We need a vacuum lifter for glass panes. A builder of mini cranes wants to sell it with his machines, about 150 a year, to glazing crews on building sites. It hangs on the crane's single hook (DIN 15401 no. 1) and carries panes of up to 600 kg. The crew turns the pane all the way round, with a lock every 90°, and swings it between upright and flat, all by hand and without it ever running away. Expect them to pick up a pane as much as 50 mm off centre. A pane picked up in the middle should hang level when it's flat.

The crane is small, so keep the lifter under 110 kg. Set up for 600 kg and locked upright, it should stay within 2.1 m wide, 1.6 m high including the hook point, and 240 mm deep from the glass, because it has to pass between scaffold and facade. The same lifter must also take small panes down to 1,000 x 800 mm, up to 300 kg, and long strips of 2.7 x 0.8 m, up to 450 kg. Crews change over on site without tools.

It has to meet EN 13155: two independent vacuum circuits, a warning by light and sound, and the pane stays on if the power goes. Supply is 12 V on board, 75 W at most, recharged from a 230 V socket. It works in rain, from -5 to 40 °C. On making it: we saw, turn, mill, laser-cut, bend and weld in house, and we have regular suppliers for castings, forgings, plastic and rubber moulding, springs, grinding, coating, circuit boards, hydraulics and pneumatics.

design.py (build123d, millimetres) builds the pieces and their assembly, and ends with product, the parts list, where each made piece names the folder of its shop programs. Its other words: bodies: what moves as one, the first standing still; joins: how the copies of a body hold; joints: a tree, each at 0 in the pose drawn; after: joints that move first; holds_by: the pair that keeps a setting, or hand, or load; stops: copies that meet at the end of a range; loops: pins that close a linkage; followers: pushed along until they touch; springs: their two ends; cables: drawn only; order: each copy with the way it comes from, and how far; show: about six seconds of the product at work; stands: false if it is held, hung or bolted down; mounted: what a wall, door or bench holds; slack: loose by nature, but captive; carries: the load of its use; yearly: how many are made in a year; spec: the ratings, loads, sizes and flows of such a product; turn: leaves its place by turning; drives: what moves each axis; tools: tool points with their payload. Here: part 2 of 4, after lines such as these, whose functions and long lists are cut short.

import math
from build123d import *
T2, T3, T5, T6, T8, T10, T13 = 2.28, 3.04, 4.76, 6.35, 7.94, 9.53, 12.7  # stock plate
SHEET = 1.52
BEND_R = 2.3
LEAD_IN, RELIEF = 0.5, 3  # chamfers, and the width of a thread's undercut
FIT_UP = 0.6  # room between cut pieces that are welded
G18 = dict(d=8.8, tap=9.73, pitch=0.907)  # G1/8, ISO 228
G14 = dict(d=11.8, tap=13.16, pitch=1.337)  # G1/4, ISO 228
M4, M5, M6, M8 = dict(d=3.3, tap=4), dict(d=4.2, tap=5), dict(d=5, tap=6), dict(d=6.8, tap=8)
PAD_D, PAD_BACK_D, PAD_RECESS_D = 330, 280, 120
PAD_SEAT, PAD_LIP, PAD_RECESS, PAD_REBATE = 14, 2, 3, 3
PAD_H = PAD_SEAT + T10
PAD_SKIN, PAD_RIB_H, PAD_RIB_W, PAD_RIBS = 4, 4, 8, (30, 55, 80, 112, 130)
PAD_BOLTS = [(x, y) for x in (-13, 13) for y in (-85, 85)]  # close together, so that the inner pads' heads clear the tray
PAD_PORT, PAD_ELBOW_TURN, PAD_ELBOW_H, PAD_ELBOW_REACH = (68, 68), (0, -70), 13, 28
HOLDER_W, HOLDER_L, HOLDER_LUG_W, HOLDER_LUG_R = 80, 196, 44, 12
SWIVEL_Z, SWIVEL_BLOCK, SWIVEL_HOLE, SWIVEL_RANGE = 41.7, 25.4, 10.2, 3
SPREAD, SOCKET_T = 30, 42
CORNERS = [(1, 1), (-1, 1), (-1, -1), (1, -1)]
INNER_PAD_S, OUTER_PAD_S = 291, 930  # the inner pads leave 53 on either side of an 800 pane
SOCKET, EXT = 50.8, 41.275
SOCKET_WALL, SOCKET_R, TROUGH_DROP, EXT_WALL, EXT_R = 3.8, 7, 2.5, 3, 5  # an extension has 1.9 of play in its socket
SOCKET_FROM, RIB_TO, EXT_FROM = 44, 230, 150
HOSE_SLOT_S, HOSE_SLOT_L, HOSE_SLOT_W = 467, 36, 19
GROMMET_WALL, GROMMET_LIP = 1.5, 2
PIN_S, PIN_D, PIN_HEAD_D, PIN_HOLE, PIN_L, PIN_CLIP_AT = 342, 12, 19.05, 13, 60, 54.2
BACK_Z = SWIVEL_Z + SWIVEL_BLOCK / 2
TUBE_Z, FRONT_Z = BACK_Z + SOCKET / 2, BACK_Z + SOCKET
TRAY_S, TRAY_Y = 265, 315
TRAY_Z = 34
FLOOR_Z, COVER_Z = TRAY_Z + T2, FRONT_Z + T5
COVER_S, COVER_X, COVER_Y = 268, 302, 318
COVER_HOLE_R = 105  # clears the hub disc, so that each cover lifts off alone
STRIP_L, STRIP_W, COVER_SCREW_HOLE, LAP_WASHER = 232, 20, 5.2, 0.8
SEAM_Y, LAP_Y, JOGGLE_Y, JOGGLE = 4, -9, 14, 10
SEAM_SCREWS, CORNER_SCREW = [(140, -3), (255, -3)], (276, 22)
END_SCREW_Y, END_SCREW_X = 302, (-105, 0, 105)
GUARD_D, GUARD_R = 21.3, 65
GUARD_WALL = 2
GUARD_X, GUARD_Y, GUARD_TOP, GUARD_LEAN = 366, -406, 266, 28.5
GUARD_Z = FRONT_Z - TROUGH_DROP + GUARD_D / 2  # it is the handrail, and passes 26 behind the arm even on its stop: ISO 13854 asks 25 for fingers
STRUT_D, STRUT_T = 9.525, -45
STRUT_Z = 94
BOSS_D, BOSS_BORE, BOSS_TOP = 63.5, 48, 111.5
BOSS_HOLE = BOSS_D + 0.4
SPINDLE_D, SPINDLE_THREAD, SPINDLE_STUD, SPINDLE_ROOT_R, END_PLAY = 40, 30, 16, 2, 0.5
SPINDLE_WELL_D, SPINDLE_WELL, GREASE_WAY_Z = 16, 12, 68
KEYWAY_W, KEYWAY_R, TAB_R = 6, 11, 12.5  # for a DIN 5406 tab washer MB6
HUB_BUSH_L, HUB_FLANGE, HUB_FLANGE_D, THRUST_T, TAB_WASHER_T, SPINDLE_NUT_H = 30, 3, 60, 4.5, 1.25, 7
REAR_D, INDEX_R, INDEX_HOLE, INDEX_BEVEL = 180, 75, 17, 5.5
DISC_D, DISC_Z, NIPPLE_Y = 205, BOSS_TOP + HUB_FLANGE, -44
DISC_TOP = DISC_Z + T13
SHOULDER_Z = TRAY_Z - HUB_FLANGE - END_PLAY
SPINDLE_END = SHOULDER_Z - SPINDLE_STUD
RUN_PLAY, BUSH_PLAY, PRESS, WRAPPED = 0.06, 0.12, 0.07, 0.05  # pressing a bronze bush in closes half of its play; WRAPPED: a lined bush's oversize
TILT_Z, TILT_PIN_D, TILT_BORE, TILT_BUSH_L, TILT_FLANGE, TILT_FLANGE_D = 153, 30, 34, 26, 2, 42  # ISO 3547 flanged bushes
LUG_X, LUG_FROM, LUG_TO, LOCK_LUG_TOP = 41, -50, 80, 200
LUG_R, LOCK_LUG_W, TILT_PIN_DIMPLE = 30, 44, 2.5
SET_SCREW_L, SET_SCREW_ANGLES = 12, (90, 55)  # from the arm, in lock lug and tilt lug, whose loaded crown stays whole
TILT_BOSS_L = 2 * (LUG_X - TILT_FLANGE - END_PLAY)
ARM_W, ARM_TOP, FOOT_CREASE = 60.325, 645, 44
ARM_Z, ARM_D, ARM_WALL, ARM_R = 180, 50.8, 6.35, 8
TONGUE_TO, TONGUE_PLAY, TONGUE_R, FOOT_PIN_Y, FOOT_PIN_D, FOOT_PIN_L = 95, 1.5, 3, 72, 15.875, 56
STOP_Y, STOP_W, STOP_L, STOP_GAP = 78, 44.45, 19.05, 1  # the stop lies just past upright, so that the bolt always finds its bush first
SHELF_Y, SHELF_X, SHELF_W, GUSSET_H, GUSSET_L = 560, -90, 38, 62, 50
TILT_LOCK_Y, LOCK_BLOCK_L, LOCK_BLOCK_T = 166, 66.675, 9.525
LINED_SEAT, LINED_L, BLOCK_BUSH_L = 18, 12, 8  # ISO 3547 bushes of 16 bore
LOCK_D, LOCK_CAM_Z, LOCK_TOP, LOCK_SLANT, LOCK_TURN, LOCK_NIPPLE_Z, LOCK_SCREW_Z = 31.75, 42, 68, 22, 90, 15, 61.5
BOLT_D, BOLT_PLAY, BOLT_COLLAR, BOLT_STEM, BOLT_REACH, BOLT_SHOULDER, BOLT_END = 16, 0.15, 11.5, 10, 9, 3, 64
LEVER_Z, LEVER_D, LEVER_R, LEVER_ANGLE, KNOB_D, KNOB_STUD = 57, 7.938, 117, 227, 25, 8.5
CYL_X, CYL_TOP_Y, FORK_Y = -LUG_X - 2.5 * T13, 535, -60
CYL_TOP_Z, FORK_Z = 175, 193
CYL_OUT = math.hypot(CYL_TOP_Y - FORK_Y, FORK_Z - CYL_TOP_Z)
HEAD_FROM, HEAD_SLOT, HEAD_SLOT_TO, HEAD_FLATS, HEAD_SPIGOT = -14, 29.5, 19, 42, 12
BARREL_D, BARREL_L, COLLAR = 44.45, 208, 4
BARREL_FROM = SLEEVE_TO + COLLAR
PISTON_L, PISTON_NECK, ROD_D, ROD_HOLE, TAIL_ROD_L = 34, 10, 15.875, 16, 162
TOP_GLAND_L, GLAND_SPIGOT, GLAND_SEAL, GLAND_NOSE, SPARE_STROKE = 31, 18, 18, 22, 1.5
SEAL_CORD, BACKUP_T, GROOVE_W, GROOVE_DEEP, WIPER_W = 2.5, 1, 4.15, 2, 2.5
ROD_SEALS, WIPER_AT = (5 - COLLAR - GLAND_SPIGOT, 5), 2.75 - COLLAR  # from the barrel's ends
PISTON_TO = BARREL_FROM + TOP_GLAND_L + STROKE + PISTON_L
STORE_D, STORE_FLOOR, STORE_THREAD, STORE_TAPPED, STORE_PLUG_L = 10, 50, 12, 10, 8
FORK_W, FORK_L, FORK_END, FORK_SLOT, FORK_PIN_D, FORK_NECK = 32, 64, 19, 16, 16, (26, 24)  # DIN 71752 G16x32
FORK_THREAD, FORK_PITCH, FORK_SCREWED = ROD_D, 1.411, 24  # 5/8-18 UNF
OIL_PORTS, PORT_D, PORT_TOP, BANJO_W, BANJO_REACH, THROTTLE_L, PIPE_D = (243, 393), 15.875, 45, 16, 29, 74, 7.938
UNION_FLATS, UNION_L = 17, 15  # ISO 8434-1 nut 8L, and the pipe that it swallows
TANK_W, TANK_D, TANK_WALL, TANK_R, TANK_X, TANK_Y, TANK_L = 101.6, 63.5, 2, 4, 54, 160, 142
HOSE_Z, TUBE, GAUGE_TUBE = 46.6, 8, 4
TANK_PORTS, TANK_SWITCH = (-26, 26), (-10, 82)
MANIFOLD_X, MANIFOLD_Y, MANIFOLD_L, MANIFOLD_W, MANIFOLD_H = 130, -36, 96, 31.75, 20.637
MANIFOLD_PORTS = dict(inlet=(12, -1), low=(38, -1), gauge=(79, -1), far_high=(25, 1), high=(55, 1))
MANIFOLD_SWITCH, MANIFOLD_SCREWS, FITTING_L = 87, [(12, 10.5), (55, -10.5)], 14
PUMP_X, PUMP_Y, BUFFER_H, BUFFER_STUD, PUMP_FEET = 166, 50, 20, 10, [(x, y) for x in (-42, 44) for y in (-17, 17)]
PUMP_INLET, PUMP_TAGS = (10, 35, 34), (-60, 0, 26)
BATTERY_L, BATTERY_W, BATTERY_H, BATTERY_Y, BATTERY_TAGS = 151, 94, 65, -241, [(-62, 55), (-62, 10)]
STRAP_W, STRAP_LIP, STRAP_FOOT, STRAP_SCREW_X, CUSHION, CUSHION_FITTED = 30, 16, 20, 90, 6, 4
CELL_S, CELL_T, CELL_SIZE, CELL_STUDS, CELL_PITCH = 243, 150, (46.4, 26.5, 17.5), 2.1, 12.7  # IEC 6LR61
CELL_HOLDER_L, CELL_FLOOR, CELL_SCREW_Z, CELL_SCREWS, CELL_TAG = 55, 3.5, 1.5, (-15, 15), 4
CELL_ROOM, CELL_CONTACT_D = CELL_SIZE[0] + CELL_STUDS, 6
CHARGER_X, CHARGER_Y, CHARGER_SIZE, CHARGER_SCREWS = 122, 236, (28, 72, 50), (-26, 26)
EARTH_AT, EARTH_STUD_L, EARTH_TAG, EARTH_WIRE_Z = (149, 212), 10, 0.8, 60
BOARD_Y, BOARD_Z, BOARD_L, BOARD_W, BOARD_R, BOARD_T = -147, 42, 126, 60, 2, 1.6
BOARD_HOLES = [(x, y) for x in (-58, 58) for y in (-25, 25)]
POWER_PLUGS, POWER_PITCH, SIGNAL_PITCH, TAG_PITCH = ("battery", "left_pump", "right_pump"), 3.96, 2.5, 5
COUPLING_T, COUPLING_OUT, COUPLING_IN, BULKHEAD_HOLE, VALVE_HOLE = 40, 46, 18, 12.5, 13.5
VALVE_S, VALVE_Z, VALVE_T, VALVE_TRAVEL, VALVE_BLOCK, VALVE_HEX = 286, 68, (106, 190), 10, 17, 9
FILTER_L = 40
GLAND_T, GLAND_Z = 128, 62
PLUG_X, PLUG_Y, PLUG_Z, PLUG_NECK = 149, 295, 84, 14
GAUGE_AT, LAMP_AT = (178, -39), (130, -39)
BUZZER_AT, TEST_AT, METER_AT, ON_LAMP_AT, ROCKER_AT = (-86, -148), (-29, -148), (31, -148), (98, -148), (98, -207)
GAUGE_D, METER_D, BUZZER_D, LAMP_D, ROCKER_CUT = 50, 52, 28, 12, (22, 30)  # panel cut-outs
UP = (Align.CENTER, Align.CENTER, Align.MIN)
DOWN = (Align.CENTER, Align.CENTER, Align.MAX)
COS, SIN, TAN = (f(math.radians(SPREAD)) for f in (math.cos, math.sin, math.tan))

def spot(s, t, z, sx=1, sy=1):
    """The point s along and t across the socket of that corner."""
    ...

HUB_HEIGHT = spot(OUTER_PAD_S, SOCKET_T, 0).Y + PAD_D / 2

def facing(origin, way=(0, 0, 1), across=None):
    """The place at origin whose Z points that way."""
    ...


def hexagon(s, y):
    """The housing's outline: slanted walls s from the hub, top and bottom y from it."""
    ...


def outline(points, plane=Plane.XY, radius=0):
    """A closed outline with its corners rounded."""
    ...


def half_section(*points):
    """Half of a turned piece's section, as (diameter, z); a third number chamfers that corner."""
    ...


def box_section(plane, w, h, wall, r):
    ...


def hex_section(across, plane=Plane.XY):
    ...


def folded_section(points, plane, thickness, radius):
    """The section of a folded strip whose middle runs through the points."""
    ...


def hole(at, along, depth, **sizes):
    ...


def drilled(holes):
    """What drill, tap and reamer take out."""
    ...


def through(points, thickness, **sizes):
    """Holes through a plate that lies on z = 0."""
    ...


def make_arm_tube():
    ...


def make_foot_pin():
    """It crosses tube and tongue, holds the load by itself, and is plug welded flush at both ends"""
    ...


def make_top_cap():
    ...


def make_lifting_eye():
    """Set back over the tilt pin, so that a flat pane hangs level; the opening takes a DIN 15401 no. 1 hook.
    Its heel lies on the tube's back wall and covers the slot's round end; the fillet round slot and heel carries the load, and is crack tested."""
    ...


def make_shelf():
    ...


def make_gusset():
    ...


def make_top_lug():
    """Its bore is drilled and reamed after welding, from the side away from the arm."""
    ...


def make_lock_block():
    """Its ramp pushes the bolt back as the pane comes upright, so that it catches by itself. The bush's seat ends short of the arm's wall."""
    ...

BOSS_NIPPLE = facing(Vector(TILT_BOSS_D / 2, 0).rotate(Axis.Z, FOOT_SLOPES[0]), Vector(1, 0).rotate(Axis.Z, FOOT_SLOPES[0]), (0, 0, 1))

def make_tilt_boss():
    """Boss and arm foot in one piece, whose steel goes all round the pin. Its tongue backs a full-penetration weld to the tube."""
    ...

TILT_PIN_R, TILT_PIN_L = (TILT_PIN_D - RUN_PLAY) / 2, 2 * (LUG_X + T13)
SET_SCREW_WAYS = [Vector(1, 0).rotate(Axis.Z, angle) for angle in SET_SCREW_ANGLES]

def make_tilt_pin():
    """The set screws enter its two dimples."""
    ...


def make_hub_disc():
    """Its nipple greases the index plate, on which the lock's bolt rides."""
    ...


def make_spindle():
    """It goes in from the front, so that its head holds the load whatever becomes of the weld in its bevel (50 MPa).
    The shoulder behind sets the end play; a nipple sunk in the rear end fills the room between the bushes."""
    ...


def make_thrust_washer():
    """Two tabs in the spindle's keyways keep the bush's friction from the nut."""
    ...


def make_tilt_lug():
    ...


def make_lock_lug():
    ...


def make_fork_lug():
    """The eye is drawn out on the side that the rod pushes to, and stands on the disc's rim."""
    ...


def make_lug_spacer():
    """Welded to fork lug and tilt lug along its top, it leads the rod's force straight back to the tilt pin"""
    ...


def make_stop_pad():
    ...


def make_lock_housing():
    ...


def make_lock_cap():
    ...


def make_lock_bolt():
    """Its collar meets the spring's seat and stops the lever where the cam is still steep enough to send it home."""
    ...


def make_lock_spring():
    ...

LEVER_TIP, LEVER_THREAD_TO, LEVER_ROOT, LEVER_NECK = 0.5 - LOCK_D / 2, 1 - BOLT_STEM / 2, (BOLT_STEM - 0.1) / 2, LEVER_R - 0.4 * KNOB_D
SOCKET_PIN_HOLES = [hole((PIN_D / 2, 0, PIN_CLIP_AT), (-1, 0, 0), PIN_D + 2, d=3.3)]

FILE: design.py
def make_socket_pin():
    with BuildPart() as pin:
        revolve(half_section((0, -4), (PIN_HEAD_D, -4, 1), (PIN_HEAD_D, 0), (PIN_D, 0), (PIN_D, PIN_L, 1), (0, PIN_L)))
        add(drilled(SOCKET_PIN_HOLES), mode=Mode.SUBTRACT)
    return pin.part


def boss_section(bore, outside, start, end, stock=0):
    """stock: what is left in the bore until the boss has been welded in."""
    return half_section((bore - 2 * stock, start, LEAD_IN + stock), (outside, start, LEAD_IN), (outside, end, LEAD_IN), (bore - 2 * stock, end, LEAD_IN + stock))


def make_hub_boss():
    with BuildPart() as boss:
        revolve(boss_section(BOSS_BORE, BOSS_D, TRAY_Z, BOSS_TOP))
    return boss.part


def make_hub_bush():
    seat, end = BOSS_BORE + PRESS, HUB_BUSH_L - HUB_FLANGE
    with BuildPart() as bush:
        revolve(half_section((SPINDLE_D, -HUB_FLANGE, SPINDLE_ROOT_R), (HUB_FLANGE_D, -HUB_FLANGE, 0.3), (HUB_FLANGE_D, 0), (seat, 0), (seat, end, LEAD_IN), (SPINDLE_D, end, LEAD_IN)))
    return bush.part


INDEX_HOLES = through([(INDEX_R, 0), (0, INDEX_R), (-INDEX_R, 0), (0, -INDEX_R)], T8, d=INDEX_HOLE)


def hub_plate(d, thickness, holes=()):
    with BuildPart() as plate:
        with BuildSketch():
            Circle(d / 2)
            Circle(BOSS_HOLE / 2, mode=Mode.SUBTRACT)
        extrude(amount=thickness)
        if holes:
            add(drilled(holes), mode=Mode.SUBTRACT)
    return plate.part


def make_index_plate():
    """Its weld to the boss lies in the bevel, below the bush's flange."""
    with BuildPart() as plate:
        add(hub_plate(DISC_D, T8, INDEX_HOLES))
        chamfer(plate.faces().sort_by(Axis.Z)[-1].edges().sort_by_distance((0, 0, T8))[0], INDEX_BEVEL)
    return plate.part


def make_rear_plate():
    return hub_plate(REAR_D, T6)


def make_rib():
    """It carries a side stub's pad to the hub: 75 kg bend it with 130 MPa."""
    with BuildPart() as rib:
        with BuildSketch():
            with Locations((BOSS_D / 2, 0)):
                Rectangle(RIB_TO - BOSS_D / 2, SOCKET, align=(Align.MIN, Align.CENTER))
        extrude(amount=T13)
    return rib.part


SEAM_BAR_HOLES = through([*SEAM_SCREWS, CORNER_SCREW], T5, **M4)


def make_seam_bar():
    start, (x, y) = COVER_HOLE_R + 2, CORNER_SCREW
    with BuildPart() as bar:
        extrude(outline([(start, LAP_Y), (x + 7, LAP_Y), (x + 7, y + 7), (x - 7, y + 7), (x - 20, -LAP_Y), (start, -LAP_Y)], radius=2), amount=T5)
        add(drilled(SEAM_BAR_HOLES), mode=Mode.SUBTRACT)
    return bar.part


COVER_STRIP_HOLES = through([(x, END_SCREW_Y) for x in END_SCREW_X], T5, **M4)


def make_cover_strip():
    with BuildPart() as strip:
        with BuildSketch():
            with Locations((0, TRAY_Y - T2 - STRIP_W / 2)):
                RectangleRounded(STRIP_L, STRIP_W, 2)
        extrude(amount=T5)
        add(drilled(COVER_STRIP_HOLES), mode=Mode.SUBTRACT)
    return strip.part


def manifold_at(side, x=0, y=0, z=HOSE_Z):
    return Vector(side * (MANIFOLD_X + x), MANIFOLD_Y + y, z)


PUMP_SCREWS = [(side * PUMP_X + x * side, PUMP_Y + y) for side in (1, -1) for x, y in PUMP_FEET]
CLINCH_NUTS = [(side * STRAP_SCREW_X, BATTERY_Y) for side in (1, -1)] + [(side * (MANIFOLD_X + x), MANIFOLD_Y + y) for side in (1, -1) for x, y in MANIFOLD_SCREWS]
FLOOR_SCREWS = PUMP_SCREWS + [(CHARGER_X, CHARGER_Y + y) for y in CHARGER_SCREWS]
FLOOR_HOLES = [((0, 0), BOSS_HOLE), *[(p, 5) for p in FLOOR_SCREWS]]
# Drilled to size for the self-clinching nuts, standoffs and stud
TRAY_HOLES = [hole((*p, FLOOR_Z), (0, 0, -1), T2 + 2, d=d) for places, d in ((CLINCH_NUTS, 5.4), ([(x, BOARD_Y + y) for x, y in BOARD_HOLES], 4.2), ([EARTH_AT], 4)) for p in places]
TRAY_HOLES += [hole(spot(CELL_S, CELL_T + t, FLOOR_Z, 1, -1), (0, 0, -1), T2 + 4, d=2.5, tap=3, tap_depth=T2 + 2) for t in CELL_SCREWS]
TRAY_FLOOR = hexagon(TRAY_S - T2 - BEND_R, TRAY_Y - T2 - BEND_R)


def tray_walls():
    """For each wall: the two ends of its bend, its notches (place, width) and its holes (place, height, diameter)."""
    walls = []
    for k, corner in enumerate([(1, 1), None, (-1, 1), (-1, -1), None, (1, -1)]):
        a, b = Vector(TRAY_FLOOR[k]), Vector(TRAY_FLOOR[(k + 1) % 6])
        notches, holes, along = [], [], (b - a).normalized()
        if corner:
            ports = [(SOCKET_T + side * COUPLING_T, TUBE_Z, BULKHEAD_HOLE) for side in (-1, 1)] + [(t, VALVE_Z, VALVE_HOLE) for t in VALVE_T if corner[1] < 0]
            ports += [(GLAND_T, GLAND_Z, BULKHEAD_HOLE)] * (corner == (1, 1))
            holes = [(spot(TRAY_S, t, 0, *corner), z, d) for t, z, d in ports]
            notches = [(spot(TRAY_S, SOCKET_T, 0, *corner), SOCKET + 2 * FIT_UP), (spot(TRAY_S, -TRAY_S * TAN, 0, *corner), 2 * (SOCKET / 2 + FIT_UP + T2 * SIN) / COS)]
        walls.append((a + along, b - along, notches, holes))
    return walls


def make_tray():
    with BuildPart() as tray:
        extrude(outline(TRAY_FLOOR, Plane.XY.offset(TRAY_Z)), amount=T2)
        for a, b, notches, holes in tray_walls():
            along = (b - a).normalized()
            out, reach = along.cross(Vector(0, 0, 1)), BEND_R + T2 / 2
            wall = folded_section([(-1, TRAY_Z + T2 / 2), (reach, TRAY_Z + T2 / 2), (reach, COVER_Z)], Plane(origin=a, x_dir=out, z_dir=-along), T2, BEND_R)
            extrude(wall, amount=(b - a).length, dir=along)
            for at, width in notches:
                with Locations(Plane(origin=at + Vector(0, 0, BACK_Z), x_dir=along, z_dir=(0, 0, 1))):
                    Box(width, 3 * T2, COVER_Z, align=UP, mode=Mode.SUBTRACT)
            for at, z, d in holes:
                with Locations(Plane(origin=at + Vector(0, 0, z), z_dir=out)):
                    Cylinder(d / 2, 3 * T2, mode=Mode.SUBTRACT)
        for at, d in FLOOR_HOLES:
            with Locations((*at, TRAY_Z)):
                Cylinder(d / 2, T2, align=UP, mode=Mode.SUBTRACT)
        add(drilled(TRAY_HOLES), mode=Mode.SUBTRACT)
    return tray.part


GUARD_PATH = [(GUARD_X - GUARD_TOP * math.tan(math.radians(GUARD_LEAN)), GUARD_TOP), (GUARD_X, 0), (GUARD_X + GUARD_Y * TAN, GUARD_Y)]
GUARD_PATH += [(-x, y) for x, y in GUARD_PATH[::-1]]


def make_guard():
    with BuildPart() as guard:
        with BuildLine() as path:
            FilletPolyline(*GUARD_PATH, radius=GUARD_R)
        with BuildSketch(Plane(origin=path.line @ 0, z_dir=path.line % 0)):
            Circle(GUARD_D / 2)
            Circle(GUARD_D / 2 - GUARD_WALL, mode=Mode.SUBTRACT)
        sweep(path=path.line)
    return guard.part


def make_guard_cap():
    with BuildPart() as cap:
        Cylinder((GUARD_D - GUARD_WALL) / 2, T2, align=UP)
    return cap.part


# Struts climb from a wall to the guard: how far out the guard's middle lies from that wall
SIDE_GAP = (GUARD_X * math.cos(math.radians(GUARD_LEAN)) + STRUT_T * math.sin(math.radians(SPREAD - GUARD_LEAN))) / math.cos(math.radians(SPREAD - GUARD_LEAN)) - TRAY_S
LOW_GAP = -GUARD_Y - TRAY_Y


def strut_sizes(gap):
    """Length and mitre."""
    return math.hypot(gap, GUARD_Z - STRUT_Z) - GUARD_D / 2 - 0.12, math.degrees(math.atan2(GUARD_Z - STRUT_Z, gap))


def strut(gap):
    length, mitre = strut_sizes(gap)
    with BuildPart() as bar:
        with Locations((0, 0, length)):
            Cylinder(STRUT_D / 2, length + STRUT_D, align=DOWN)
        split(bisect_by=Plane(origin=(0, 0, 0), z_dir=(-math.sin(math.radians(mitre)), 0, math.cos(math.radians(mitre)))))
    return bar.part


def make_side_strut():
    return strut(SIDE_GAP)


def make_low_strut():
    return strut(LOW_GAP)


PLUG_REST_Y, PLUG_REST_W, PLUG_REST_TAB = PLUG_Y + 4, 24, 12
PLUG_REST_X = (TRAY_S + SHEET / 2 - PLUG_REST_Y * SIN) / COS - PLUG_X
PLUG_REST_LINE = [(PLUG_REST_X - PLUG_REST_TAB * SIN, PLUG_REST_TAB * COS), (PLUG_REST_X, 0), (12, 0)]
PLUG_EYE, PLUG_THROAT = PLUG_NECK - 0.4, 8


def make_plug_rest():
    """A keyhole: the lead passes the throat, and the plug's neck is pushed into the eye"""
    with BuildPart() as rest:
        extrude(folded_section(PLUG_REST_LINE, Plane.XZ, SHEET, SHEET), amount=PLUG_REST_W / 2, both=True)
        with BuildSketch():
            Circle(PLUG_EYE / 2)
            Rectangle(PLUG_THROAT, PLUG_REST_W, align=(Align.CENTER, Align.MAX))
        extrude(amount=SHEET, both=True, mode=Mode.SUBTRACT)
    return rest.part


def make_tank_tube():
    with BuildPart() as tube:
        extrude(box_section(Plane.XY, TANK_W, TANK_D, TANK_WALL, TANK_R), amount=TANK_L)
    return tube.part


TANK_Z = FLOOR_Z + TANK_D / 2
TANK_END_HOLES = through([(x, TANK_Z - z) for x, z in [*[(x, HOSE_Z) for x in TANK_PORTS], TANK_SWITCH]], T6, **G18)


def tank_cap(thickness, holes=()):
    with BuildPart() as cap:
        with BuildSketch():
            RectangleRounded(TANK_W - 1, TANK_D - 1, TANK_R)
        extrude(amount=thickness)
        if holes:
            add(drilled(holes), mode=Mode.SUBTRACT)
    return cap.part


def make_tank_lid():
    return tank_cap(T3)


def make_tank_end():
    return tank_cap(T6, TANK_END_HOLES)


def manifold_holes(side):
    """A gallery from the hub end, five ports into its sides, one for the switch, and two screw holes."""
    half = MANIFOLD_W / 2
    return [hole((0, 0, 0), (side, 0, 0), MANIFOLD_SWITCH + 2, tap_depth=7.5, **G18),
            *[hole((side * x, y * half, 0), (0, -y, 0), half, tap_depth=10, **G18) for x, y in MANIFOLD_PORTS.values()],
            hole((side * MANIFOLD_SWITCH, 0, MANIFOLD_H / 2), (0, 0, -1), MANIFOLD_H / 2 + 1, tap_depth=8, **G18),
            *[hole((side * x, y, MANIFOLD_H / 2), (0, 0, -1), MANIFOLD_H + 2, d=4.5) for x, y in MANIFOLD_SCREWS]]


def manifold(side):
    with BuildPart() as block:
        with Locations((side * MANIFOLD_L / 2, 0)):
            Box(MANIFOLD_L, MANIFOLD_W, MANIFOLD_H)
        add(drilled(manifold_holes(side)), mode=Mode.SUBTRACT)
    return block.part


def make_right_manifold():
    return manifold(1)


def make_left_manifold():
    return manifold(-1)


STRAP_TOP, STRAP_X, STRAP_Y = BATTERY_H + CUSHION_FITTED + SHEET / 2, BATTERY_L / 2 + 0.5 + SHEET / 2, BATTERY_W / 2 + 0.5 + SHEET / 2
STRAP_HAT = [(-STRAP_X - STRAP_FOOT, SHEET / 2), (-STRAP_X, SHEET / 2), (-STRAP_X, STRAP_TOP), (STRAP_X, STRAP_TOP), (STRAP_X, SHEET / 2), (STRAP_X + STRAP_FOOT, SHEET / 2)]
STRAP_LIPS = [(-STRAP_Y, STRAP_TOP - STRAP_LIP), (-STRAP_Y, STRAP_TOP), (STRAP_Y, STRAP_TOP), (STRAP_Y, STRAP_TOP - STRAP_LIP)]


def make_battery_strap():
    """A hat with two lips: it holds the battery at every angle of the frame."""
    with BuildPart() as strap:
        extrude(folded_section(STRAP_HAT, Plane.XZ, SHEET, SHEET), amount=STRAP_W / 2, both=True)
        extrude(folded_section(STRAP_LIPS, Plane.YZ, SHEET, SHEET), amount=STRAP_W / 2, both=True)
        with GridLocations(2 * STRAP_SCREW_X, 0, 2, 1):
            Cylinder(4.5 / 2, SHEET, align=UP, mode=Mode.SUBTRACT)
    return strap.part


def make_battery_cushion():
    with BuildPart() as cushion:
        with BuildSketch():
            RectangleRounded(BATTERY_L - 20, STRAP_W, 3)
        extrude(amount=CUSHION)
    return cushion.part


def make_relay_board():
    with BuildPart() as board:
        with BuildSketch():
            RectangleRounded(BOARD_L, BOARD_W, BOARD_R)
            with Locations(*BOARD_HOLES):
                Circle(3.2 / 2, mode=Mode.SUBTRACT)
        extrude(amount=BOARD_T)
    return board.part


# Covers
def mirrored(points):
    return [(side * x, y) for side in (1, -1) for x, y in points]


LAP_SCREWS = mirrored(SEAM_SCREWS)
UPPER_SCREWS = mirrored([CORNER_SCREW]) + [(x, END_SCREW_Y) for x in END_SCREW_X]
LOWER_SCREWS = [(x, -END_SCREW_Y) for x in END_SCREW_X]
LAMPS = [*mirrored([LAMP_AT]), ON_LAMP_AT, TEST_AT]
JOGGLE_RUN = SHEET / math.tan(math.radians(JOGGLE))


def cover_plan(side, seam, screws, longer=0):
    """longer: what a joggle takes up of the blank."""
    with BuildSketch() as plan:
        Polygon(*hexagon(COVER_S, COVER_Y), align=None)
        with Locations((0, seam + side * COVER_Y)):
            Rectangle(2 * COVER_X, 2 * COVER_Y, mode=Mode.INTERSECT)
        fillet(plan.vertices().group_by(Axis.Y)[-1 if side > 0 else 0], 4)
        Circle(COVER_HOLE_R, mode=Mode.SUBTRACT)
        with Locations(*screws, *[(x, y - longer) for x, y in LAP_SCREWS]):
            Circle(COVER_SCREW_HOLE / 2, mode=Mode.SUBTRACT)
    return plan.sketch


def make_upper_cover():
    """Its lower edge is joggled over the lower cover."""
    low, high = SHEET / 2, 1.5 * SHEET
    with BuildPart() as cover:
        extrude(cover_plan(1, LAP_Y, UPPER_SCREWS), amount=3 * SHEET)
        side_view = folded_section([(LAP_Y - 1, high), (JOGGLE_Y - JOGGLE_RUN, high), (JOGGLE_Y, low), (COVER_Y + 1, low)], Plane.YZ, SHEET, SHEET)
        extrude(side_view, amount=COVER_X + 1, both=True, mode=Mode.INTERSECT)
    return cover.part


def make_lower_cover():
    with BuildPart() as cover:
        with BuildSketch():
            add(cover_plan(-1, SEAM_Y, LOWER_SCREWS))
            for places, d in ((mirrored([GAUGE_AT]), GAUGE_D), ([METER_AT], METER_D), ([BUZZER_AT], BUZZER_D), (LAMPS, LAMP_D)):
                with Locations(*places):
                    Circle(d / 2 + 0.2, mode=Mode.SUBTRACT)
            with Locations(ROCKER_AT):
                Rectangle(*ROCKER_CUT, mode=Mode.SUBTRACT)
        extrude(amount=SHEET)
    return cover.part


# Pads
PAD_PLATE_HOLES = through(PAD_BOLTS, T10, **M8) + through([PAD_PORT], T10, **G14)


def make_pad_plate():
    with BuildPart() as plate:
        Cylinder(PAD_BACK_D / 2, T10 - PAD_REBATE, align=UP)
        Cylinder(PAD_BACK_D / 2 - PAD_REBATE, T10, align=UP)
        with Locations((0, 0, T10)):
            Cylinder(PAD_RECESS_D / 2, PAD_RECESS, align=DOWN, mode=Mode.SUBTRACT)
        add(drilled(PAD_PLATE_HOLES), mode=Mode.SUBTRACT)
    return plate.part


def make_pad_rubber():
    """Vulcanised onto the plate, and hooked over its rim. The lip seals; the glass is drawn onto the ribs, whose gaps lead the air to the port."""
    face, hook, rebate = PAD_SEAT - PAD_SKIN, PAD_BACK_D - 2 * PAD_REBATE, PAD_H - PAD_REBATE
    with BuildPart() as rubber:
        revolve(half_section((0, face), (PAD_BACK_D - 2, face), (PAD_D - 8, 0), (PAD_D, 0), (PAD_D, PAD_LIP), (PAD_BACK_D + 4, PAD_H),
                             (hook, PAD_H), (hook, rebate), (PAD_BACK_D, rebate), (PAD_BACK_D, PAD_SEAT), (0, PAD_SEAT)))
        with BuildSketch(Plane.XY.offset(face)):
            for r in PAD_RIBS[::-1]:
                Circle(r + PAD_RIB_W / 2)
                Circle(r - PAD_RIB_W / 2, mode=Mode.SUBTRACT)
            for angle in (15, 75, 135):
                Rectangle(PAD_D, PAD_RIB_W, rotation=angle, mode=Mode.SUBTRACT)
        extrude(amount=-PAD_RIB_H)
        with Locations(PAD_PORT):
            Cylinder(G14["tap"] / 2, PAD_H, align=UP, mode=Mode.SUBTRACT)
    return rubber.part


def make_holder_plate():
    with BuildPart() as plate:
        with BuildSketch():
            RectangleRounded(HOLDER_W, HOLDER_L, 4)
            with Locations(*PAD_BOLTS):
                Circle(9 / 2, mode=Mode.SUBTRACT)
        extrude(amount=T5)
    return plate.part


HOLDER_LUG_HOLES = through([(0, 0)], T5, d=SWIVEL_HOLE)


def make_holder_lug():
    foot = PAD_H + T5 - SWIVEL_Z
    with BuildPart() as lug:
        with BuildSketch():
            with BuildLine():
                crown = CenterArc((0, 0), HOLDER_LUG_R, 35, 110)
                Polyline(crown @ 1, (-HOLDER_LUG_W / 2, foot + 3), (-HOLDER_LUG_W / 2, foot), (HOLDER_LUG_W / 2, foot), (HOLDER_LUG_W / 2, foot + 3), crown @ 0)
            make_face()
        extrude(amount=T5)
        add(drilled(HOLDER_LUG_HOLES), mode=Mode.SUBTRACT)
    return lug.part


# Standard parts
def turned(*points):
    with BuildPart() as part:
        revolve(half_section(*points))
    return part.part


def ring(bore, outside, height):
    return turned((bore, 0), (outside, 0), (outside, height), (bore, height))


def hex_bolt(d, length, across, head):
    with BuildPart() as bolt:
        extrude(hex_section(across), amount=head)
        revolve(half_section((0, 0), (across * 1.16, 0), (across * 1.16, head, across * 0.08), (0, head)), mode=Mode.INTERSECT)
        revolve(half_section((0, -length), (d, -length, 0.6), (d, 0), (0, 0)))
    return bolt.part


def socket_screw(d, length, head, key):
    """head: its outline above the bearing face."""
    with BuildPart() as screw:
        revolve(half_section((0, -length), (d, -length, 0.12 * d), (d, 0), *head, (0, head[-1][1] if head else 0)))
        extrude(hex_section(key, Plane.XY.offset(head[-1][1] if head else 0)), amount=-0.35 * d, mode=Mode.SUBTRACT)
    return screw.part


def button_screw(d, length, key):
    return socket_screw(d, length, [(1.9 * d, 0), (1.9 * d, 0.08 * d), (1.72 * d, 0.22 * d), (1.35 * d, 0.42 * d), (0.8 * d, 0.55 * d)], key)


def nut(d, across, height, collar=0):
    with BuildPart() as part:
        extrude(hex_section(across), amount=height)
        if collar:
            revolve(half_section((0, height), (0.94 * across, height), (0.94 * across, height + collar, 0.07 * across), (0, height + collar)))
        Hole(d / 2)
    return part.part


def o_ring(bore, cord=SEAL_CORD):
    with BuildPart() as part:
        Torus((bore + cord) / 2, cord / 2)
    return part.part


def split_ring(bore, outside, height):
    with BuildPart() as part:
        add(ring(bore, outside, height))
        Box(outside, 0.3, 2 * height, align=(Align.MIN, Align.CENTER, Align.CENTER), mode=Mode.SUBTRACT)
    return part.part


def make_tilt_bush():
    end = TILT_BUSH_L - TILT_FLANGE
    return turned((TILT_PIN_D, -TILT_FLANGE, LEAD_IN), (TILT_FLANGE_D, -TILT_FLANGE), (TILT_FLANGE_D, 0), (TILT_BORE + WRAPPED, 0), (TILT_BORE + WRAPPED, end, LEAD_IN), (TILT_PIN_D, end, 0.3))


def lined_bush(length):
    return turned((BOLT_D, 0, 0.2), (LINED_SEAT + WRAPPED, 0, 0.4), (LINED_SEAT + WRAPPED, length, 0.4), (BOLT_D, length, 0.2))


def make_spindle_nut():
    with BuildPart() as part:
        revolve(half_section((SPINDLE_THREAD, 0), (38, 0), (45, 1.7), (45, SPINDLE_NUT_H, LEAD_IN), (SPINDLE_THREAD, SPINDLE_NUT_H)))
        with PolarLocations(45 / 2, 4):
            Box(4, 5, SPINDLE_NUT_H, align=UP, mode=Mode.SUBTRACT)
    return part.part


def make_tab_washer():
    """Its inner tab lies in a keyway; one outer tab is bent into a slot of the nut."""
    with BuildPart() as washer:
        with BuildSketch():
            with PolarLocations(49 / 2, 12, 360 / 13, 360 * 12 / 13):
                Rectangle(8, 4.6, align=(Align.MAX, Align.CENTER))
            Circle(38 / 2)
            Circle(SPINDLE_THREAD / 2 + 0.1, mode=Mode.SUBTRACT)
            with Locations((TAB_R, 0)):
                Rectangle(20.6 + TAB_WASHER_T - TAB_R, 4.6, align=(Align.MIN, Align.CENTER))
        extrude(amount=TAB_WASHER_T)
        with Locations((20.6, 0)):
            Box(TAB_WASHER_T, 4.6, 5.5, align=(Align.MIN, Align.CENTER, Align.MIN))
    return washer.part


def make_plunger_plug():
    with BuildPart() as plug:
        revolve(half_section((0, 0), (STORE_THREAD, 0, 0.6), (STORE_THREAD, STORE_PLUG_L, 0.6), (0, STORE_PLUG_L)))
        extrude(hex_section(5), amount=STORE_PLUG_L, mode=Mode.SUBTRACT)
    return plug.part


def make_grease_nipple():
    with BuildPart() as nipple:
        revolve(half_section((1.5, -4), (6, -4, 0.5), (6, 3), (4.6, 4), (4.6, 6), (6.5, 7.5), (6.5, 8.5), (4, 11), (1.5, 11)))
        extrude(hex_section(7), amount=3)
    return nipple.part


def make_ball_knob():
    with BuildPart() as knob:
        Sphere(KNOB_D / 2)
        split(bisect_by=Plane.XY.offset(LEVER_NECK - LEVER_R))
        with Locations((0, 0, LEVER_NECK - LEVER_R)):
            Cylinder(3, KNOB_STUD + 2, align=UP, mode=Mode.SUBTRACT)
    return knob.part


def make_fork_clip():
    with BuildPart() as clip:
        with BuildSketch():
            Circle(23 / 2)
            Circle(12 / 2, mode=Mode.SUBTRACT)
            Polygon((0, 5.2), (0, -5.2), (6, -5.2), (12, -8), (12, 8), (6, 5.2), align=None, mode=Mode.SUBTRACT)
        extrude(amount=1.3)
    return clip.part


def make_spring_clip():
    r = PIN_D / 2 + 1.47
    with BuildPart() as clip:
        with BuildLine() as wire:
            leg = Line((-16, 0), (30, 0))
            eye = JernArc(leg @ 1, leg % 1, 6, 205)
            saddle = CenterArc((0, 0), r, 55, 70)
            Spline(eye @ 1, saddle @ 0, tangents=(eye % 1, saddle % 0))
        with BuildSketch(Plane.YZ.offset(-16)):
            Circle(1.5)
        sweep(path=wire.line)
    return clip.part


# Bought units of the cylinder
def make_rod_fork():
    neck_d, neck_l = FORK_NECK
    with BuildPart() as fork:
        with BuildSketch(Plane.YZ) as side:
            with Locations((0, FORK_END)):
                Rectangle(FORK_W, FORK_END + FORK_L - neck_l - 3, align=(Align.CENTER, Align.MAX))
            fillet(side.vertices().group_by(Axis.Y)[-1], 14)
            Circle(FORK_PIN_D / 2, mode=Mode.SUBTRACT)
        extrude(amount=FORK_W / 2, both=True)
        revolve(half_section((0, -FORK_L), (neck_d, -FORK_L, 1), (neck_d, neck_l - FORK_L), (FORK_W - 1, neck_l + 3 - FORK_L), (0, neck_l + 3 - FORK_L)))
        Box(FORK_SLOT, FORK_W, FORK_L, mode=Mode.SUBTRACT)
        Cylinder(FORK_THREAD / 2, FORK_L, align=DOWN, mode=Mode.SUBTRACT)
    return fork.part


def make_banjo():
    with BuildPart() as banjo:
        Cylinder(9, BANJO_W)
        with Locations(Plane.YZ):
            Cylinder(7, BANJO_REACH - UNION_L, align=UP)
        extrude(hex_section(UNION_FLATS, Plane.YZ.offset(BANJO_REACH - UNION_L)), amount=UNION_L)
        Cylinder(G18["tap"] / 2 + 0.1, BANJO_W, mode=Mode.SUBTRACT)
        Cylinder(6.5, 7, mode=Mode.SUBTRACT)
        add(drilled([hole((BANJO_REACH, 0, 0), (-1, 0, 0), BANJO_REACH, d=4, tap=PIPE_D, tap_depth=UNION_L)]), mode=Mode.SUBTRACT)
    return banjo.part


BANJO_HEAD = 6


def make_banjo_bolt():
    """The cylinder is filled through the lower bolt's head until clear oil leaves the upper one, then pumped on until the plunger stands half way."""
    with BuildPart() as bolt:
        add(hex_bolt(G18["tap"], BANJO_W + 9, 14, BANJO_HEAD))
        add(drilled([hole((0, 0, -BANJO_W - 9), (0, 0, 1), 20, d=5), hole((6, 0, -BANJO_W / 2), (-1, 0, 0), 12, d=4),
                     hole((0, 0, BANJO_HEAD), (0, 0, -1), 12, tap_depth=8, **M5)]), mode=Mode.SUBTRACT)
    return bolt.part


def make_throttle_valve():
    """The needle's neck points left, the sealed cap of the relief valve toward the glass."""
    with BuildPart() as valve:
        Box(19, 19, 30)
        Cylinder(7, THROTTLE_L)
        for side in (1, -1):
            extrude(hex_section(17, Plane.XY.offset(side * 15)), amount=side * 5)
            extrude(hex_section(UNION_FLATS, Plane.XY.offset(side * THROTTLE_L / 2)), amount=-side * UNION_L)
        with Locations(Plane.YZ):
            Cylinder(6, 36, align=DOWN)
        extrude(hex_section(14, Plane.XZ), amount=28)
        add(drilled([hole((0, 0, side * THROTTLE_L / 2), (0, 0, -side), THROTTLE_L / 2, d=4, tap=PIPE_D, tap_depth=UNION_L) for side in (1, -1)]), mode=Mode.SUBTRACT)
    return valve.part


def fluted(part, d, count, depth):
    with BuildPart() as grip:
        add(part)
        with PolarLocations(d / 2, count):
            Box(2 * depth, depth * 1.5, 200, mode=Mode.SUBTRACT)
    return grip.part


def make_throttle_knob():
    return fluted(turned((0, 8), (12.06, 8), (12.06, 0), (19, 0, 1), (19, 22), (15, 24), (15, 30, 2), (0, 30)), 19, 12, 0.8)


# Bought units of the vacuum circuits; hoses push on at the end away from the thread
def make_pad_elbow():
    with BuildPart() as elbow:
        Box(17, 17, PAD_ELBOW_H + 8, align=UP)
        chamfer(elbow.edges().filter_by(Axis.Z), 1.5)
        Cylinder(G14["tap"] / 2, 10, align=DOWN)
        with Locations(facing((0, 0, PAD_ELBOW_H), (1, 0, 0), (0, 0, 1))):
            Cylinder(5, PAD_ELBOW_REACH, align=UP)
        with Locations(facing((19, 0, PAD_ELBOW_H), (1, 0, 0), (0, 0, 1))):
            Cylinder(6.2, 7)
        with Locations((19, 8, PAD_ELBOW_H)):
            Box(6, 6, 10)
        add(drilled([hole((0, 0, -10), (0, 0, 1), PAD_ELBOW_H + 13, d=7), hole((PAD_ELBOW_REACH, 0, PAD_ELBOW_H), (-1, 0, 0), PAD_ELBOW_REACH, d=6)]), mode=Mode.SUBTRACT)
    return elbow.part

def make_hose_grommet():
    with BuildPart() as grommet:
        for z, height, more in ((-GROMMET_WALL, GROMMET_WALL, GROMMET_LIP), (0, EXT_WALL, 0), (EXT_WALL, GROMMET_WALL, GROMMET_LIP)):
            with BuildSketch(Plane.XY.offset(z)):
                SlotOverall(HOSE_SLOT_L + 2 * more, HOSE_SLOT_W + 2 * more)
                SlotOverall(HOSE_SLOT_L - 2 * GROMMET_WALL, HOSE_SLOT_W - 2 * GROMMET_WALL, mode=Mode.SUBTRACT)
            extrude(amount=height)
    return grommet.part


def make_coupling():
    with BuildPart() as coupling:
        extrude(hex_section(17), amount=7)
        revolve(half_section((0, -COUPLING_IN), (10, -COUPLING_IN, 0.5), (10, -12), (12, -12), (12, 7), (15, 7), (15, 13), (18, 13, 1), (18, 28, 1), (9, 28), (9, 16), (0, 16)))
        Hole(2.5)
    return coupling.part


def make_hose_plug():
    return turned((5, 16), (9, 16, 0.5), (9, 28), (13, 28), (13, 33), (11.5, 33), (11.5, COUPLING_OUT, 0.5), (5, COUPLING_OUT))


def make_valve_elbow():
    reach = VALVE_S - TRAY_S
    with BuildPart() as elbow:
        Box(VALVE_BLOCK, VALVE_BLOCK, reach + VALVE_BLOCK / 2, align=UP)
        chamfer(elbow.faces().sort_by(Axis.Z)[-1].edges(), 1.5)
        Cylinder(6, COUPLING_IN, align=DOWN)
        add(drilled([hole((0, 0, -COUPLING_IN), (0, 0, 1), COUPLING_IN + reach, d=6), hole((VALVE_BLOCK / 2, 0, reach), (-1, 0, 0), 9, d=6, tap=G14["tap"], tap_depth=8)]), mode=Mode.SUBTRACT)
    return elbow.part


VALVE_L = VALVE_T[1] - VALVE_T[0] - VALVE_BLOCK


def make_valve_body():
    with BuildPart() as body:
        revolve(half_section((0, -7), (G14["tap"], -7, 0.6), (G14["tap"], 0), (16, 0), (16, VALVE_L), (G14["tap"], VALVE_L), (G14["tap"], VALVE_L + 7, 0.6), (0, VALVE_L + 7)))
        extrude(hex_section(19), amount=VALVE_HEX)
        extrude(hex_section(19, Plane.XY.offset(VALVE_L)), amount=-VALVE_HEX)
        Hole(3)
    return body.part


def make_valve_sleeve():
    start, end = VALVE_HEX + VALVE_TRAVEL, VALVE_L - VALVE_HEX
    return fluted(turned((16.06, start), (28, start, 1.5), (28, end, 1.5), (16.06, end)), 28, 18, 0.6)


def make_filter():
    return turned((12, 0), (22, 0, 1), (22, 10), (20, 10), (20, FILTER_L - 9, 2), (12, FILTER_L - 9), (12, FILTER_L), (6, FILTER_L), (6, 10.5), (12, 10.5))


def push_fitting(length, tube=TUBE):
    with BuildPart() as fitting:
        extrude(hex_section(13), amount=5)
        revolve(half_section((0, -6), (G18["tap"], -6, 0.5), (G18["tap"], 0), (tube + 4.5, 0), (tube + 4.5, length - 2, 0.5), (tube + 3, length - 2), (tube + 3, length), (0, length)))
        Hole(5 * tube / 16)
    return fitting.part


CHECK_VALVE_L = 28


def make_vacuum_switch():
    with BuildPart() as switch:
        extrude(hex_section(17), amount=5)
        revolve(half_section((0, -5), (G18["tap"], -5, 0.5), (G18["tap"], 5), (23, 5, 1), (23, 28, 1), (0, 28)))
        with Locations((0, 0, 28)), GridLocations(0, 6, 1, 2):
            Box(4.8, 0.8, 6, align=UP)
    return switch.part


def make_pump():
    """Motor toward -X, crank case and diaphragm head toward +X; one barb sucks, the other blows off."""
    x, y, z = PUMP_INLET
    with BuildPart() as pump:
        with BuildSketch():
            RectangleRounded(104, 46, 5)
        extrude(amount=5)
        with Locations((29, 0, 5)):
            Box(50, 48, 34, align=UP)
        with BuildSketch(Plane.XY.offset(39)):
            with Locations((29, 0)):
                RectangleRounded(50, 48, 8)
        extrude(amount=8)
        with Locations((29, 0, 47)), GridLocations(36, 34, 2, 2):
            Cylinder(3.5, 2, align=UP)
        with Locations(facing((4, 0, PUMP_TAGS[2]), (1, 0, 0), (0, 1, 0))):
            Cylinder(21.5, 58, align=DOWN)
            with GridLocations(12, 0, 2, 1):
                Box(0.8, 4.8, 4 - PUMP_TAGS[0], align=DOWN)
        with Locations((x + 18, 0, z)):
            Box(12, 2 * y + 10, 12)
        with Locations(*[facing((x, side * y, z), (1, 0, 0)) for side in (1, -1)]):
            Cylinder(4, 14, align=UP)
        with Locations(*PUMP_FEET):
            Cylinder(2, BUFFER_STUD + 1, align=UP, mode=Mode.SUBTRACT)
    return pump.part


def make_pump_buffer():
    return turned((4, 0), (15, 0, 1), (15, BUFFER_H, 1), (4, BUFFER_H), (4, BUFFER_H + BUFFER_STUD), (0, BUFFER_H + BUFFER_STUD), (0, 8), (4, 8))


# Bought electrics
def make_battery():
    with BuildPart() as battery:
        Box(BATTERY_L, BATTERY_W, BATTERY_H, align=UP)
        fillet(battery.edges().filter_by(Axis.Y), 3)
        with Locations(*[(x, BATTERY_W / 2, z) for x, z in BATTERY_TAGS]):
            Box(0.8, 6, 4.8, align=(Align.CENTER, Align.MIN, Align.CENTER))
    return battery.part


def make_alarm_cell():
    length, width, height = CELL_SIZE
    with BuildPart() as cell:
        with Locations((-CELL_STUDS / 2, 0)):
            Box(length, width, height, align=UP)
        fillet(cell.edges().filter_by(Axis.X), 2)
        for side, d in ((1, 5.7), (-1, 8.5)):
            with Locations(facing(((length + CELL_STUDS) / 2, side * CELL_PITCH / 2, height / 2), (1, 0, 0))):
                Cylinder(d / 2, CELL_STUDS, align=DOWN)
    return cell.part


CELL_WALL = (CELL_HOLDER_L - CELL_ROOM) / 2
CELL_POLES = [facing((CELL_ROOM / 2, side * CELL_PITCH / 2, CELL_FLOOR + CELL_SIZE[2] / 2), (1, 0, 0), (0, 1, 0)) for side in (1, -1)]


def make_cell_contact():
    """A sprung stud with a solder tag; its spring is left inside it"""
    with BuildPart() as contact:
        Cylinder(CELL_CONTACT_D / 2, CELL_WALL, align=UP)
        Box(2.8, 0.8, CELL_WALL + CELL_TAG, align=UP)
    return contact.part


def make_cell_holder():
    """Two sprung clips hold the cell against the contacts in the end wall."""
    width, height = CELL_SIZE[1:]
    half, top = width / 2, CELL_FLOOR + height
    with BuildPart() as holder:
        Box(CELL_HOLDER_L, width + 3, top - 2, align=UP)
        with Locations((0, 0, CELL_FLOOR)):
            Box(CELL_ROOM, 2 * width, height, align=UP, mode=Mode.SUBTRACT)
        for side in (1, -1):
            clip = [(half, 0), (half + 1.5, 0), (half + 1.5, top + 2), (half, top + 2), (half - 0.6, top + 0.6), (half - 0.6, top), (half, top)]
            extrude(outline([(side * y, z) for y, z in clip], Plane.YZ), amount=8, both=True)
        with Locations(*CELL_POLES):
            Cylinder(CELL_CONTACT_D / 2, CELL_WALL, align=UP, mode=Mode.SUBTRACT)
        with Locations(*[(x, 0, CELL_FLOOR) for x in CELL_SCREWS]):
            CounterBoreHole(3.4 / 2, 6.5 / 2, CELL_FLOOR - CELL_SCREW_Z)
    return holder.part


def make_charger():
    with BuildPart() as charger:
        Box(*CHARGER_SIZE, align=UP)
        fillet(charger.edges().filter_by(Axis.Z), 3)
        with Locations(*[(0, y) for y in CHARGER_SCREWS]):
            Cylinder(2, 8, align=UP, mode=Mode.SUBTRACT)
    return charger.part


def make_earth_tag():
    with BuildPart() as tag:
        Cylinder(4, EARTH_TAG, align=UP)
        Box(8, 4, EARTH_TAG, align=(Align.MIN, Align.CENTER, Align.MIN))
        with Locations((7.5, 0)):
            Cylinder(2, 8, align=UP)
        Hole(4.3 / 2)
    return tag.part


def make_cable_gland():
    with BuildPart() as gland:
        extrude(hex_section(15), amount=3.5)
        revolve(half_section((0, -8), (12, -8), (12, 5.5), (16.7, 5.5), (16.7, 16), (15.9, 17), (12, 22), (0, 22)))
        Hole(3.1)
    return gland.part


def make_mains_plug():
    """CEE 7/7: pins 4.8 by 19, 19 apart."""
    with BuildPart() as plug:
        revolve(half_section((0, -2), (10, -2), (PLUG_NECK, 2), (PLUG_NECK, 12), (20, 22), (27, 30), (27, 36), (37, 36, 1), (37, 55, 1), (0, 55)))
        with Locations((0, 0, 55)), GridLocations(19, 0, 2, 1):
            Cylinder(2.4, 19, align=UP)
    return plug.part


def instrument(d, bezel, depth):
    """A round panel case, threaded for a ring nut."""
    return turned((0, -depth), (d - 2, -depth), (d - 2, -14), (d, -13), (d, 0), (bezel, 0), (bezel, 6, 1.5), (bezel - 7, 6), (bezel - 7, 1), (0, 1))


def make_gauge_case():
    with BuildPart() as case:
        add(instrument(GAUGE_D, 56, 24))
        with Locations((0, 0, -24)):
            Box(12, 12, 20, align=DOWN)
        with Locations(facing((0, 0, -38), (0, -1, 0))):
            Cylinder(5, 16, align=UP)
    return case.part


def with_tags(part, depth, count=2):
    with BuildPart() as unit:
        add(part)
        with Locations((0, 0, -depth)), GridLocations(TAG_PITCH, 0, count, 1):
            Box(0.8, 2.8, 5, align=DOWN)
    return unit.part


def dial(d, ticks, sweep_angle):
    with BuildPart() as face:
        with Locations((0, 0, 1)):
            Cylinder(d / 2, 1, align=UP)
        with Locations((0, 0, 2)), PolarLocations(d / 2 - 4.5, ticks, 90 - sweep_angle / 2, sweep_angle, endpoint=True):
            Box(5, 0.7, 0.3, align=DOWN, mode=Mode.SUBTRACT)
        Hole(1)
    return face.part


def make_needle():
    with BuildPart() as needle:
        with BuildSketch(Plane.XY.offset(2)):
            Polygon((-7, -1.2), (18, -0.4), (18, 0.4), (-7, 1.2), align=None)
            Circle(2.5)
        extrude(amount=1)
        with Locations((0, 0, 1)):
            Cylinder(1, 1, align=UP)
    return needle.part


def window(d):
    return turned((0, 4), (d, 4), (d, 5.5), (0, 5.5))


def make_lamp():
    return with_tags(turned((0, -20), (LAMP_D, -20, 0.5), (LAMP_D, 0), (17, 0), (17, 2), (14, 4.5), (8, 6), (0, 6.3)), 20)


def make_test_button():
    return with_tags(turned((0, -20), (LAMP_D, -20, 0.5), (LAMP_D, 0), (18, 0), (18, 3, 1), (10, 3), (10, 7, 1), (0, 7)), 20)


def make_buzzer():
    return with_tags(turned((0, -20), (BUZZER_D, -20, 0.5), (BUZZER_D, 0), (42, 0), (42, 10, 2.5), (5, 10), (5, 6), (0, 6)), 20)


def make_switch_case():
    w, h = ROCKER_CUT
    with BuildPart() as case:
        Box(w - 0.2, h - 0.2, 20, align=DOWN)
        Box(w + 3, h + 3, 2.5, align=UP)
        for side in (1, -1):
            barb = [(side * (h / 2 - 1), -SHEET), (side * (h / 2 + 0.5), -SHEET), (side * (h / 2 - 1), -14)]
            extrude(outline(barb, Plane.YZ), amount=5, both=True)
    return with_tags(case.part, 20, 4)


def make_switch_rocker():
    w, h = ROCKER_CUT
    with BuildPart() as rocker:
        extrude(outline([(3 - h / 2, 2.5), (h / 2 - 3, 2.5), (h / 2 - 3, 3.5), (0, 4.5), (3 - h / 2, 7.5)], Plane.YZ), amount=w / 2 - 2, both=True)
    return rocker.part


# Places
FACE = facing((0, 0, HUB_HEIGHT), (0, -1, 0), (1, 0, 0))
X, Y, Z = Vector(1, 0, 0), Vector(0, 1, 0), Vector(0, 0, 1)
SIDES = (1, -1)


def at(origin, way=Z, across=None):
    return FACE * facing(origin, way, across if across is not None else Y if abs(Vector(way).X) == 1 else X if Vector(way).X == 0 else Z)


def point(place, *local):
    """A point of that place, in the product's frame."""
    return (place * Pos(*local)).position


def heading(place, *local):
    return point(place, *local) - place.position


def outward(sx, sy):
    return spot(1, 0, 0, sx, sy)


def across_wall(sx, sy):
    return spot(0, 1, 0, sx, sy)


def strut_place(foot, out, gap):
    way = (out * gap + Z * (GUARD_Z - STRUT_Z)).normalized()
    return at(foot, way, Z * way.dot(out) - out * way.Z)


SOCKETS = [at(spot(0, SOCKET_T, 0, *corner), Z, outward(*corner)) for corner in CORNERS]
PADS = [place * Pos(s, 0, 0) for s in (INNER_PAD_S, OUTER_PAD_S) for place in SOCKETS]
ELBOWS = [place * Pos(*PAD_PORT, PAD_H) * Rot(0, 0, PAD_ELBOW_TURN[k // 4]) for k, place in enumerate(PADS)]
PINS = [place * facing((PIN_S, SOCKET / 2, TUBE_Z), -Y, X) for place in SOCKETS]
LOCKS = [at((LUG_X + T13, TILT_LOCK_Y, ARM_Z), X, -Y), at((0, -INDEX_R, DISC_TOP), Z, X.rotate(Axis.Z, LEVER_ANGLE))]
LOCK_NIPPLES = [place * facing((LOCK_D / 2, 0, LOCK_NIPPLE_Z), X, Y) for place in LOCKS]
LEVERS = [place * facing((0, 0, LEVER_Z), X, Y) for place in LOCKS]
FOOT = at((0, 0, TILT_Z), X)
SET_SCREWS = [FOOT * facing(way * (TILT_PIN_R - TILT_PIN_DIMPLE - 0.42 + SET_SCREW_L) + Z * side * (LUG_X + T13 / 2), way, Z) for way, side in zip(SET_SCREW_WAYS, SIDES)]
CYLINDER = at((CYL_X, CYL_TOP_Y, CYL_TOP_Z), (0, FORK_Y - CYL_TOP_Y, FORK_Z - CYL_TOP_Z), X)
TAIL = CYLINDER * facing((0, 0, PISTON_TO - PISTON_L), -Z, X)
GLANDS = [CYLINDER * Pos(0, 0, BARREL_FROM), CYLINDER * facing((0, 0, BARREL_FROM + BARREL_L), -Z, X)]
# Z of each groove points to the oil; the back-up ring lies on the other side
BORE_GROOVES = [*[place * Pos(0, 0, GLAND_SEAL) for place in GLANDS], CYLINDER * facing((0, 0, PISTON_TO - PISTON_L / 2), -Z, X)]
ROD_GROOVES = [place * Pos(0, 0, z) for place, z in zip(GLANDS, ROD_SEALS)]
PORTS = [CYLINDER * facing((0, 0, z), -X, Z * side) for z, side in zip(OIL_PORTS, SIDES)]
THROTTLE = CYLINDER * Pos(-PORT_TOP - BANJO_W / 2, 0, sum(OIL_PORTS) / 2)
TOP_BOLT = CYLINDER * facing((-HEAD_FLATS / 2, 0, 0), X, Z)
FORK_PIN = CYLINDER * facing((-FORK_W / 2, 0, CYL_OUT), X, Z)
TANKS = [at((side * TANK_X, TANK_Y, TANK_Z), Y, X) for side in SIDES]
PUMPS = [at((side * PUMP_X, PUMP_Y, FLOOR_Z + BUFFER_H), Z, X * side) for side in SIDES]
COUPLINGS = [at(spot(TRAY_S, SOCKET_T + side * COUPLING_T, TUBE_Z, *corner), outward(*corner), across_wall(*corner).cross(outward(*corner))) for corner in CORNERS for side in SIDES]
VALVE_ELBOWS = [at(spot(TRAY_S, t, VALVE_Z, side, -1), outward(side, -1), across_wall(side, -1) * way) for side in SIDES for t, way in zip(VALVE_T, SIDES)]
VALVES = [at(spot(VALVE_S, VALVE_T[0] + VALVE_BLOCK / 2, VALVE_Z, side, -1), across_wall(side, -1), Z) for side in SIDES]
CABLE_GLAND = at(spot(TRAY_S, GLAND_T, GLAND_Z), outward(1, 1), Z)
GUARD_ENDS = [at((*end, GUARD_Z), Vector(end) - Vector(bend)) for end, bend in (GUARD_PATH[:2], GUARD_PATH[:-3:-1])]
CELL = at(spot(CELL_S, CELL_T, FLOOR_Z, 1, -1), Z, -across_wall(1, -1))
EARTH = at((*EARTH_AT, FLOOR_Z))
BULKHEADS = [*COUPLINGS, *VALVE_ELBOWS]
INSIDE = facing((0, 0, -T2), -Z, X)
FITTINGS = [place for side in SIDES for place in (at(manifold_at(side), -X * side), *[at(manifold_at(side, x, y * MANIFOLD_W / 2), Y * y) for x, y in MANIFOLD_PORTS.values()])]
GAUGE_FITTINGS = FITTINGS[3::6]
TUBE_FITTINGS = [place for k, place in enumerate(FITTINGS) if k % 6 != 3]
TANK_OUTLETS, TANK_INLETS = ([at((side * (TANK_X + x), TANK_Y - T6, HOSE_Z), -Y) for side in SIDES] for x in TANK_PORTS)
TANK_SWITCHES = [at((side * (TANK_X + TANK_SWITCH[0]), TANK_Y - T6, TANK_SWITCH[1]), -Y, Z) for side in SIDES]
MANIFOLD_SWITCHES = [at(manifold_at(side, MANIFOLD_SWITCH, 0, HOSE_Z + MANIFOLD_H / 2)) for side in SIDES]
PANEL_Z = COVER_Z + SHEET
GAUGES = [at((*p, PANEL_Z)) for p in mirrored([GAUGE_AT])]
METER, BUZZER, ROCKER = (at((*p, PANEL_Z)) for p in (METER_AT, BUZZER_AT, ROCKER_AT))
BEHIND = facing((0, 0, -SHEET), -Z, X)
COVER_SCREWS = LOWER_SCREWS + UPPER_SCREWS

if __name__ == "__main__":
    def copies(piece, places):
        return [piece.moved(place) for place in places]

    assembly = Compound(children=[
        at((0, 0, ARM_Z)) * make_arm_tube(),  # Arm tube-1
        at((0, FOOT_PIN_Y, ARM_Z), X) * make_foot_pin(),  # Foot pin-1
        at((0, ARM_TOP, ARM_Z), Y) * make_top_cap(),  # Top cap-1
        at((-T13 / 2, 0, 0), X) * make_lifting_eye(),  # Lifting eye-1
        at((-ARM_W / 2, SHELF_Y, CYL_TOP_Z), Y) * make_shelf(),  # Shelf-1
        at((-ARM_W / 2, SHELF_Y + T13, CYL_TOP_Z - T10 / 2)) * make_gusset(),  # Gusset-1
        at((CYL_X, CYL_TOP_Y, CYL_TOP_Z)) * make_top_lug(),  # Top lug-1
        at((ARM_W / 2, TILT_LOCK_Y, ARM_Z), X) * make_lock_block(),  # Lock block-1
        at((ARM_W / 2 + LOCK_BLOCK_T - BLOCK_BUSH_L - 0.3, TILT_LOCK_Y, ARM_Z), X) * lined_bush(BLOCK_BUSH_L),  # Block bush-1
        FOOT * make_tilt_boss(),  # Tilt boss-1
        *copies(make_tilt_bush(), [at((side * TILT_BOSS_L / 2, 0, TILT_Z), -X * side) for side in SIDES]),  # Tilt bush
        *copies(make_grease_nipple(), [FOOT * BOSS_NIPPLE, at((0, NIPPLE_Y, DISC_TOP)), at((0, 0, SPINDLE_END + SPINDLE_WELL), -Z), *LOCK_NIPPLES]),  # Grease nipple
        at((0, 0, DISC_Z)) * make_hub_disc(),  # Hub disc-1
        FACE * make_spindle(),  # Spindle-1
        at((-LUG_X - T13, 0, 0), X) * make_tilt_lug(),  # Tilt lug-1
        at((LUG_X, 0, 0), X) * make_lock_lug(),  # Lock lug-1
        at((CYL_X - T13 / 2, 0, 0), X) * make_fork_lug(),  # Fork lug-1
        at((CYL_X + T13 / 2, 0, 0), X) * make_lug_spacer(),  # Lug spacer-1
        *copies(lined_bush(LINED_L), [place * Pos(0, 0, -(T13 + LINED_L) / 2) for place in (*LOCKS, at((CYL_X + T13 / 2, FORK_Y, FORK_Z), X))]),  # Lined bush
        at((0, STOP_Y, DISC_TOP)) * make_stop_pad(),  # Stop pad-1
        at((-LUG_X - T13, 0, TILT_Z), X) * make_tilt_pin(),  # Tilt pin-1
        *copies(socket_screw(6, SET_SCREW_L, [], 3), SET_SCREWS),  # Set screw
        at((0, 0, SHOULDER_Z - THRUST_T)) * make_thrust_washer(),  # Thrust washer-1
        at((0, 0, SHOULDER_Z - THRUST_T), -Z) * make_tab_washer(),  # Tab washer-1
        at((0, 0, SHOULDER_Z - THRUST_T - TAB_WASHER_T), -Z) * make_spindle_nut(),  # Spindle nut-1
        *copies(make_lock_housing(), LOCKS),  # Lock housing
        *copies(make_lock_bolt(), LOCKS),  # Lock bolt
        *copies(make_lock_spring(), [place * Pos(0, 0, BOLT_SHOULDER) for place in LOCKS]),  # Lock spring
        *copies(make_lock_cap(), LOCKS),  # Lock cap
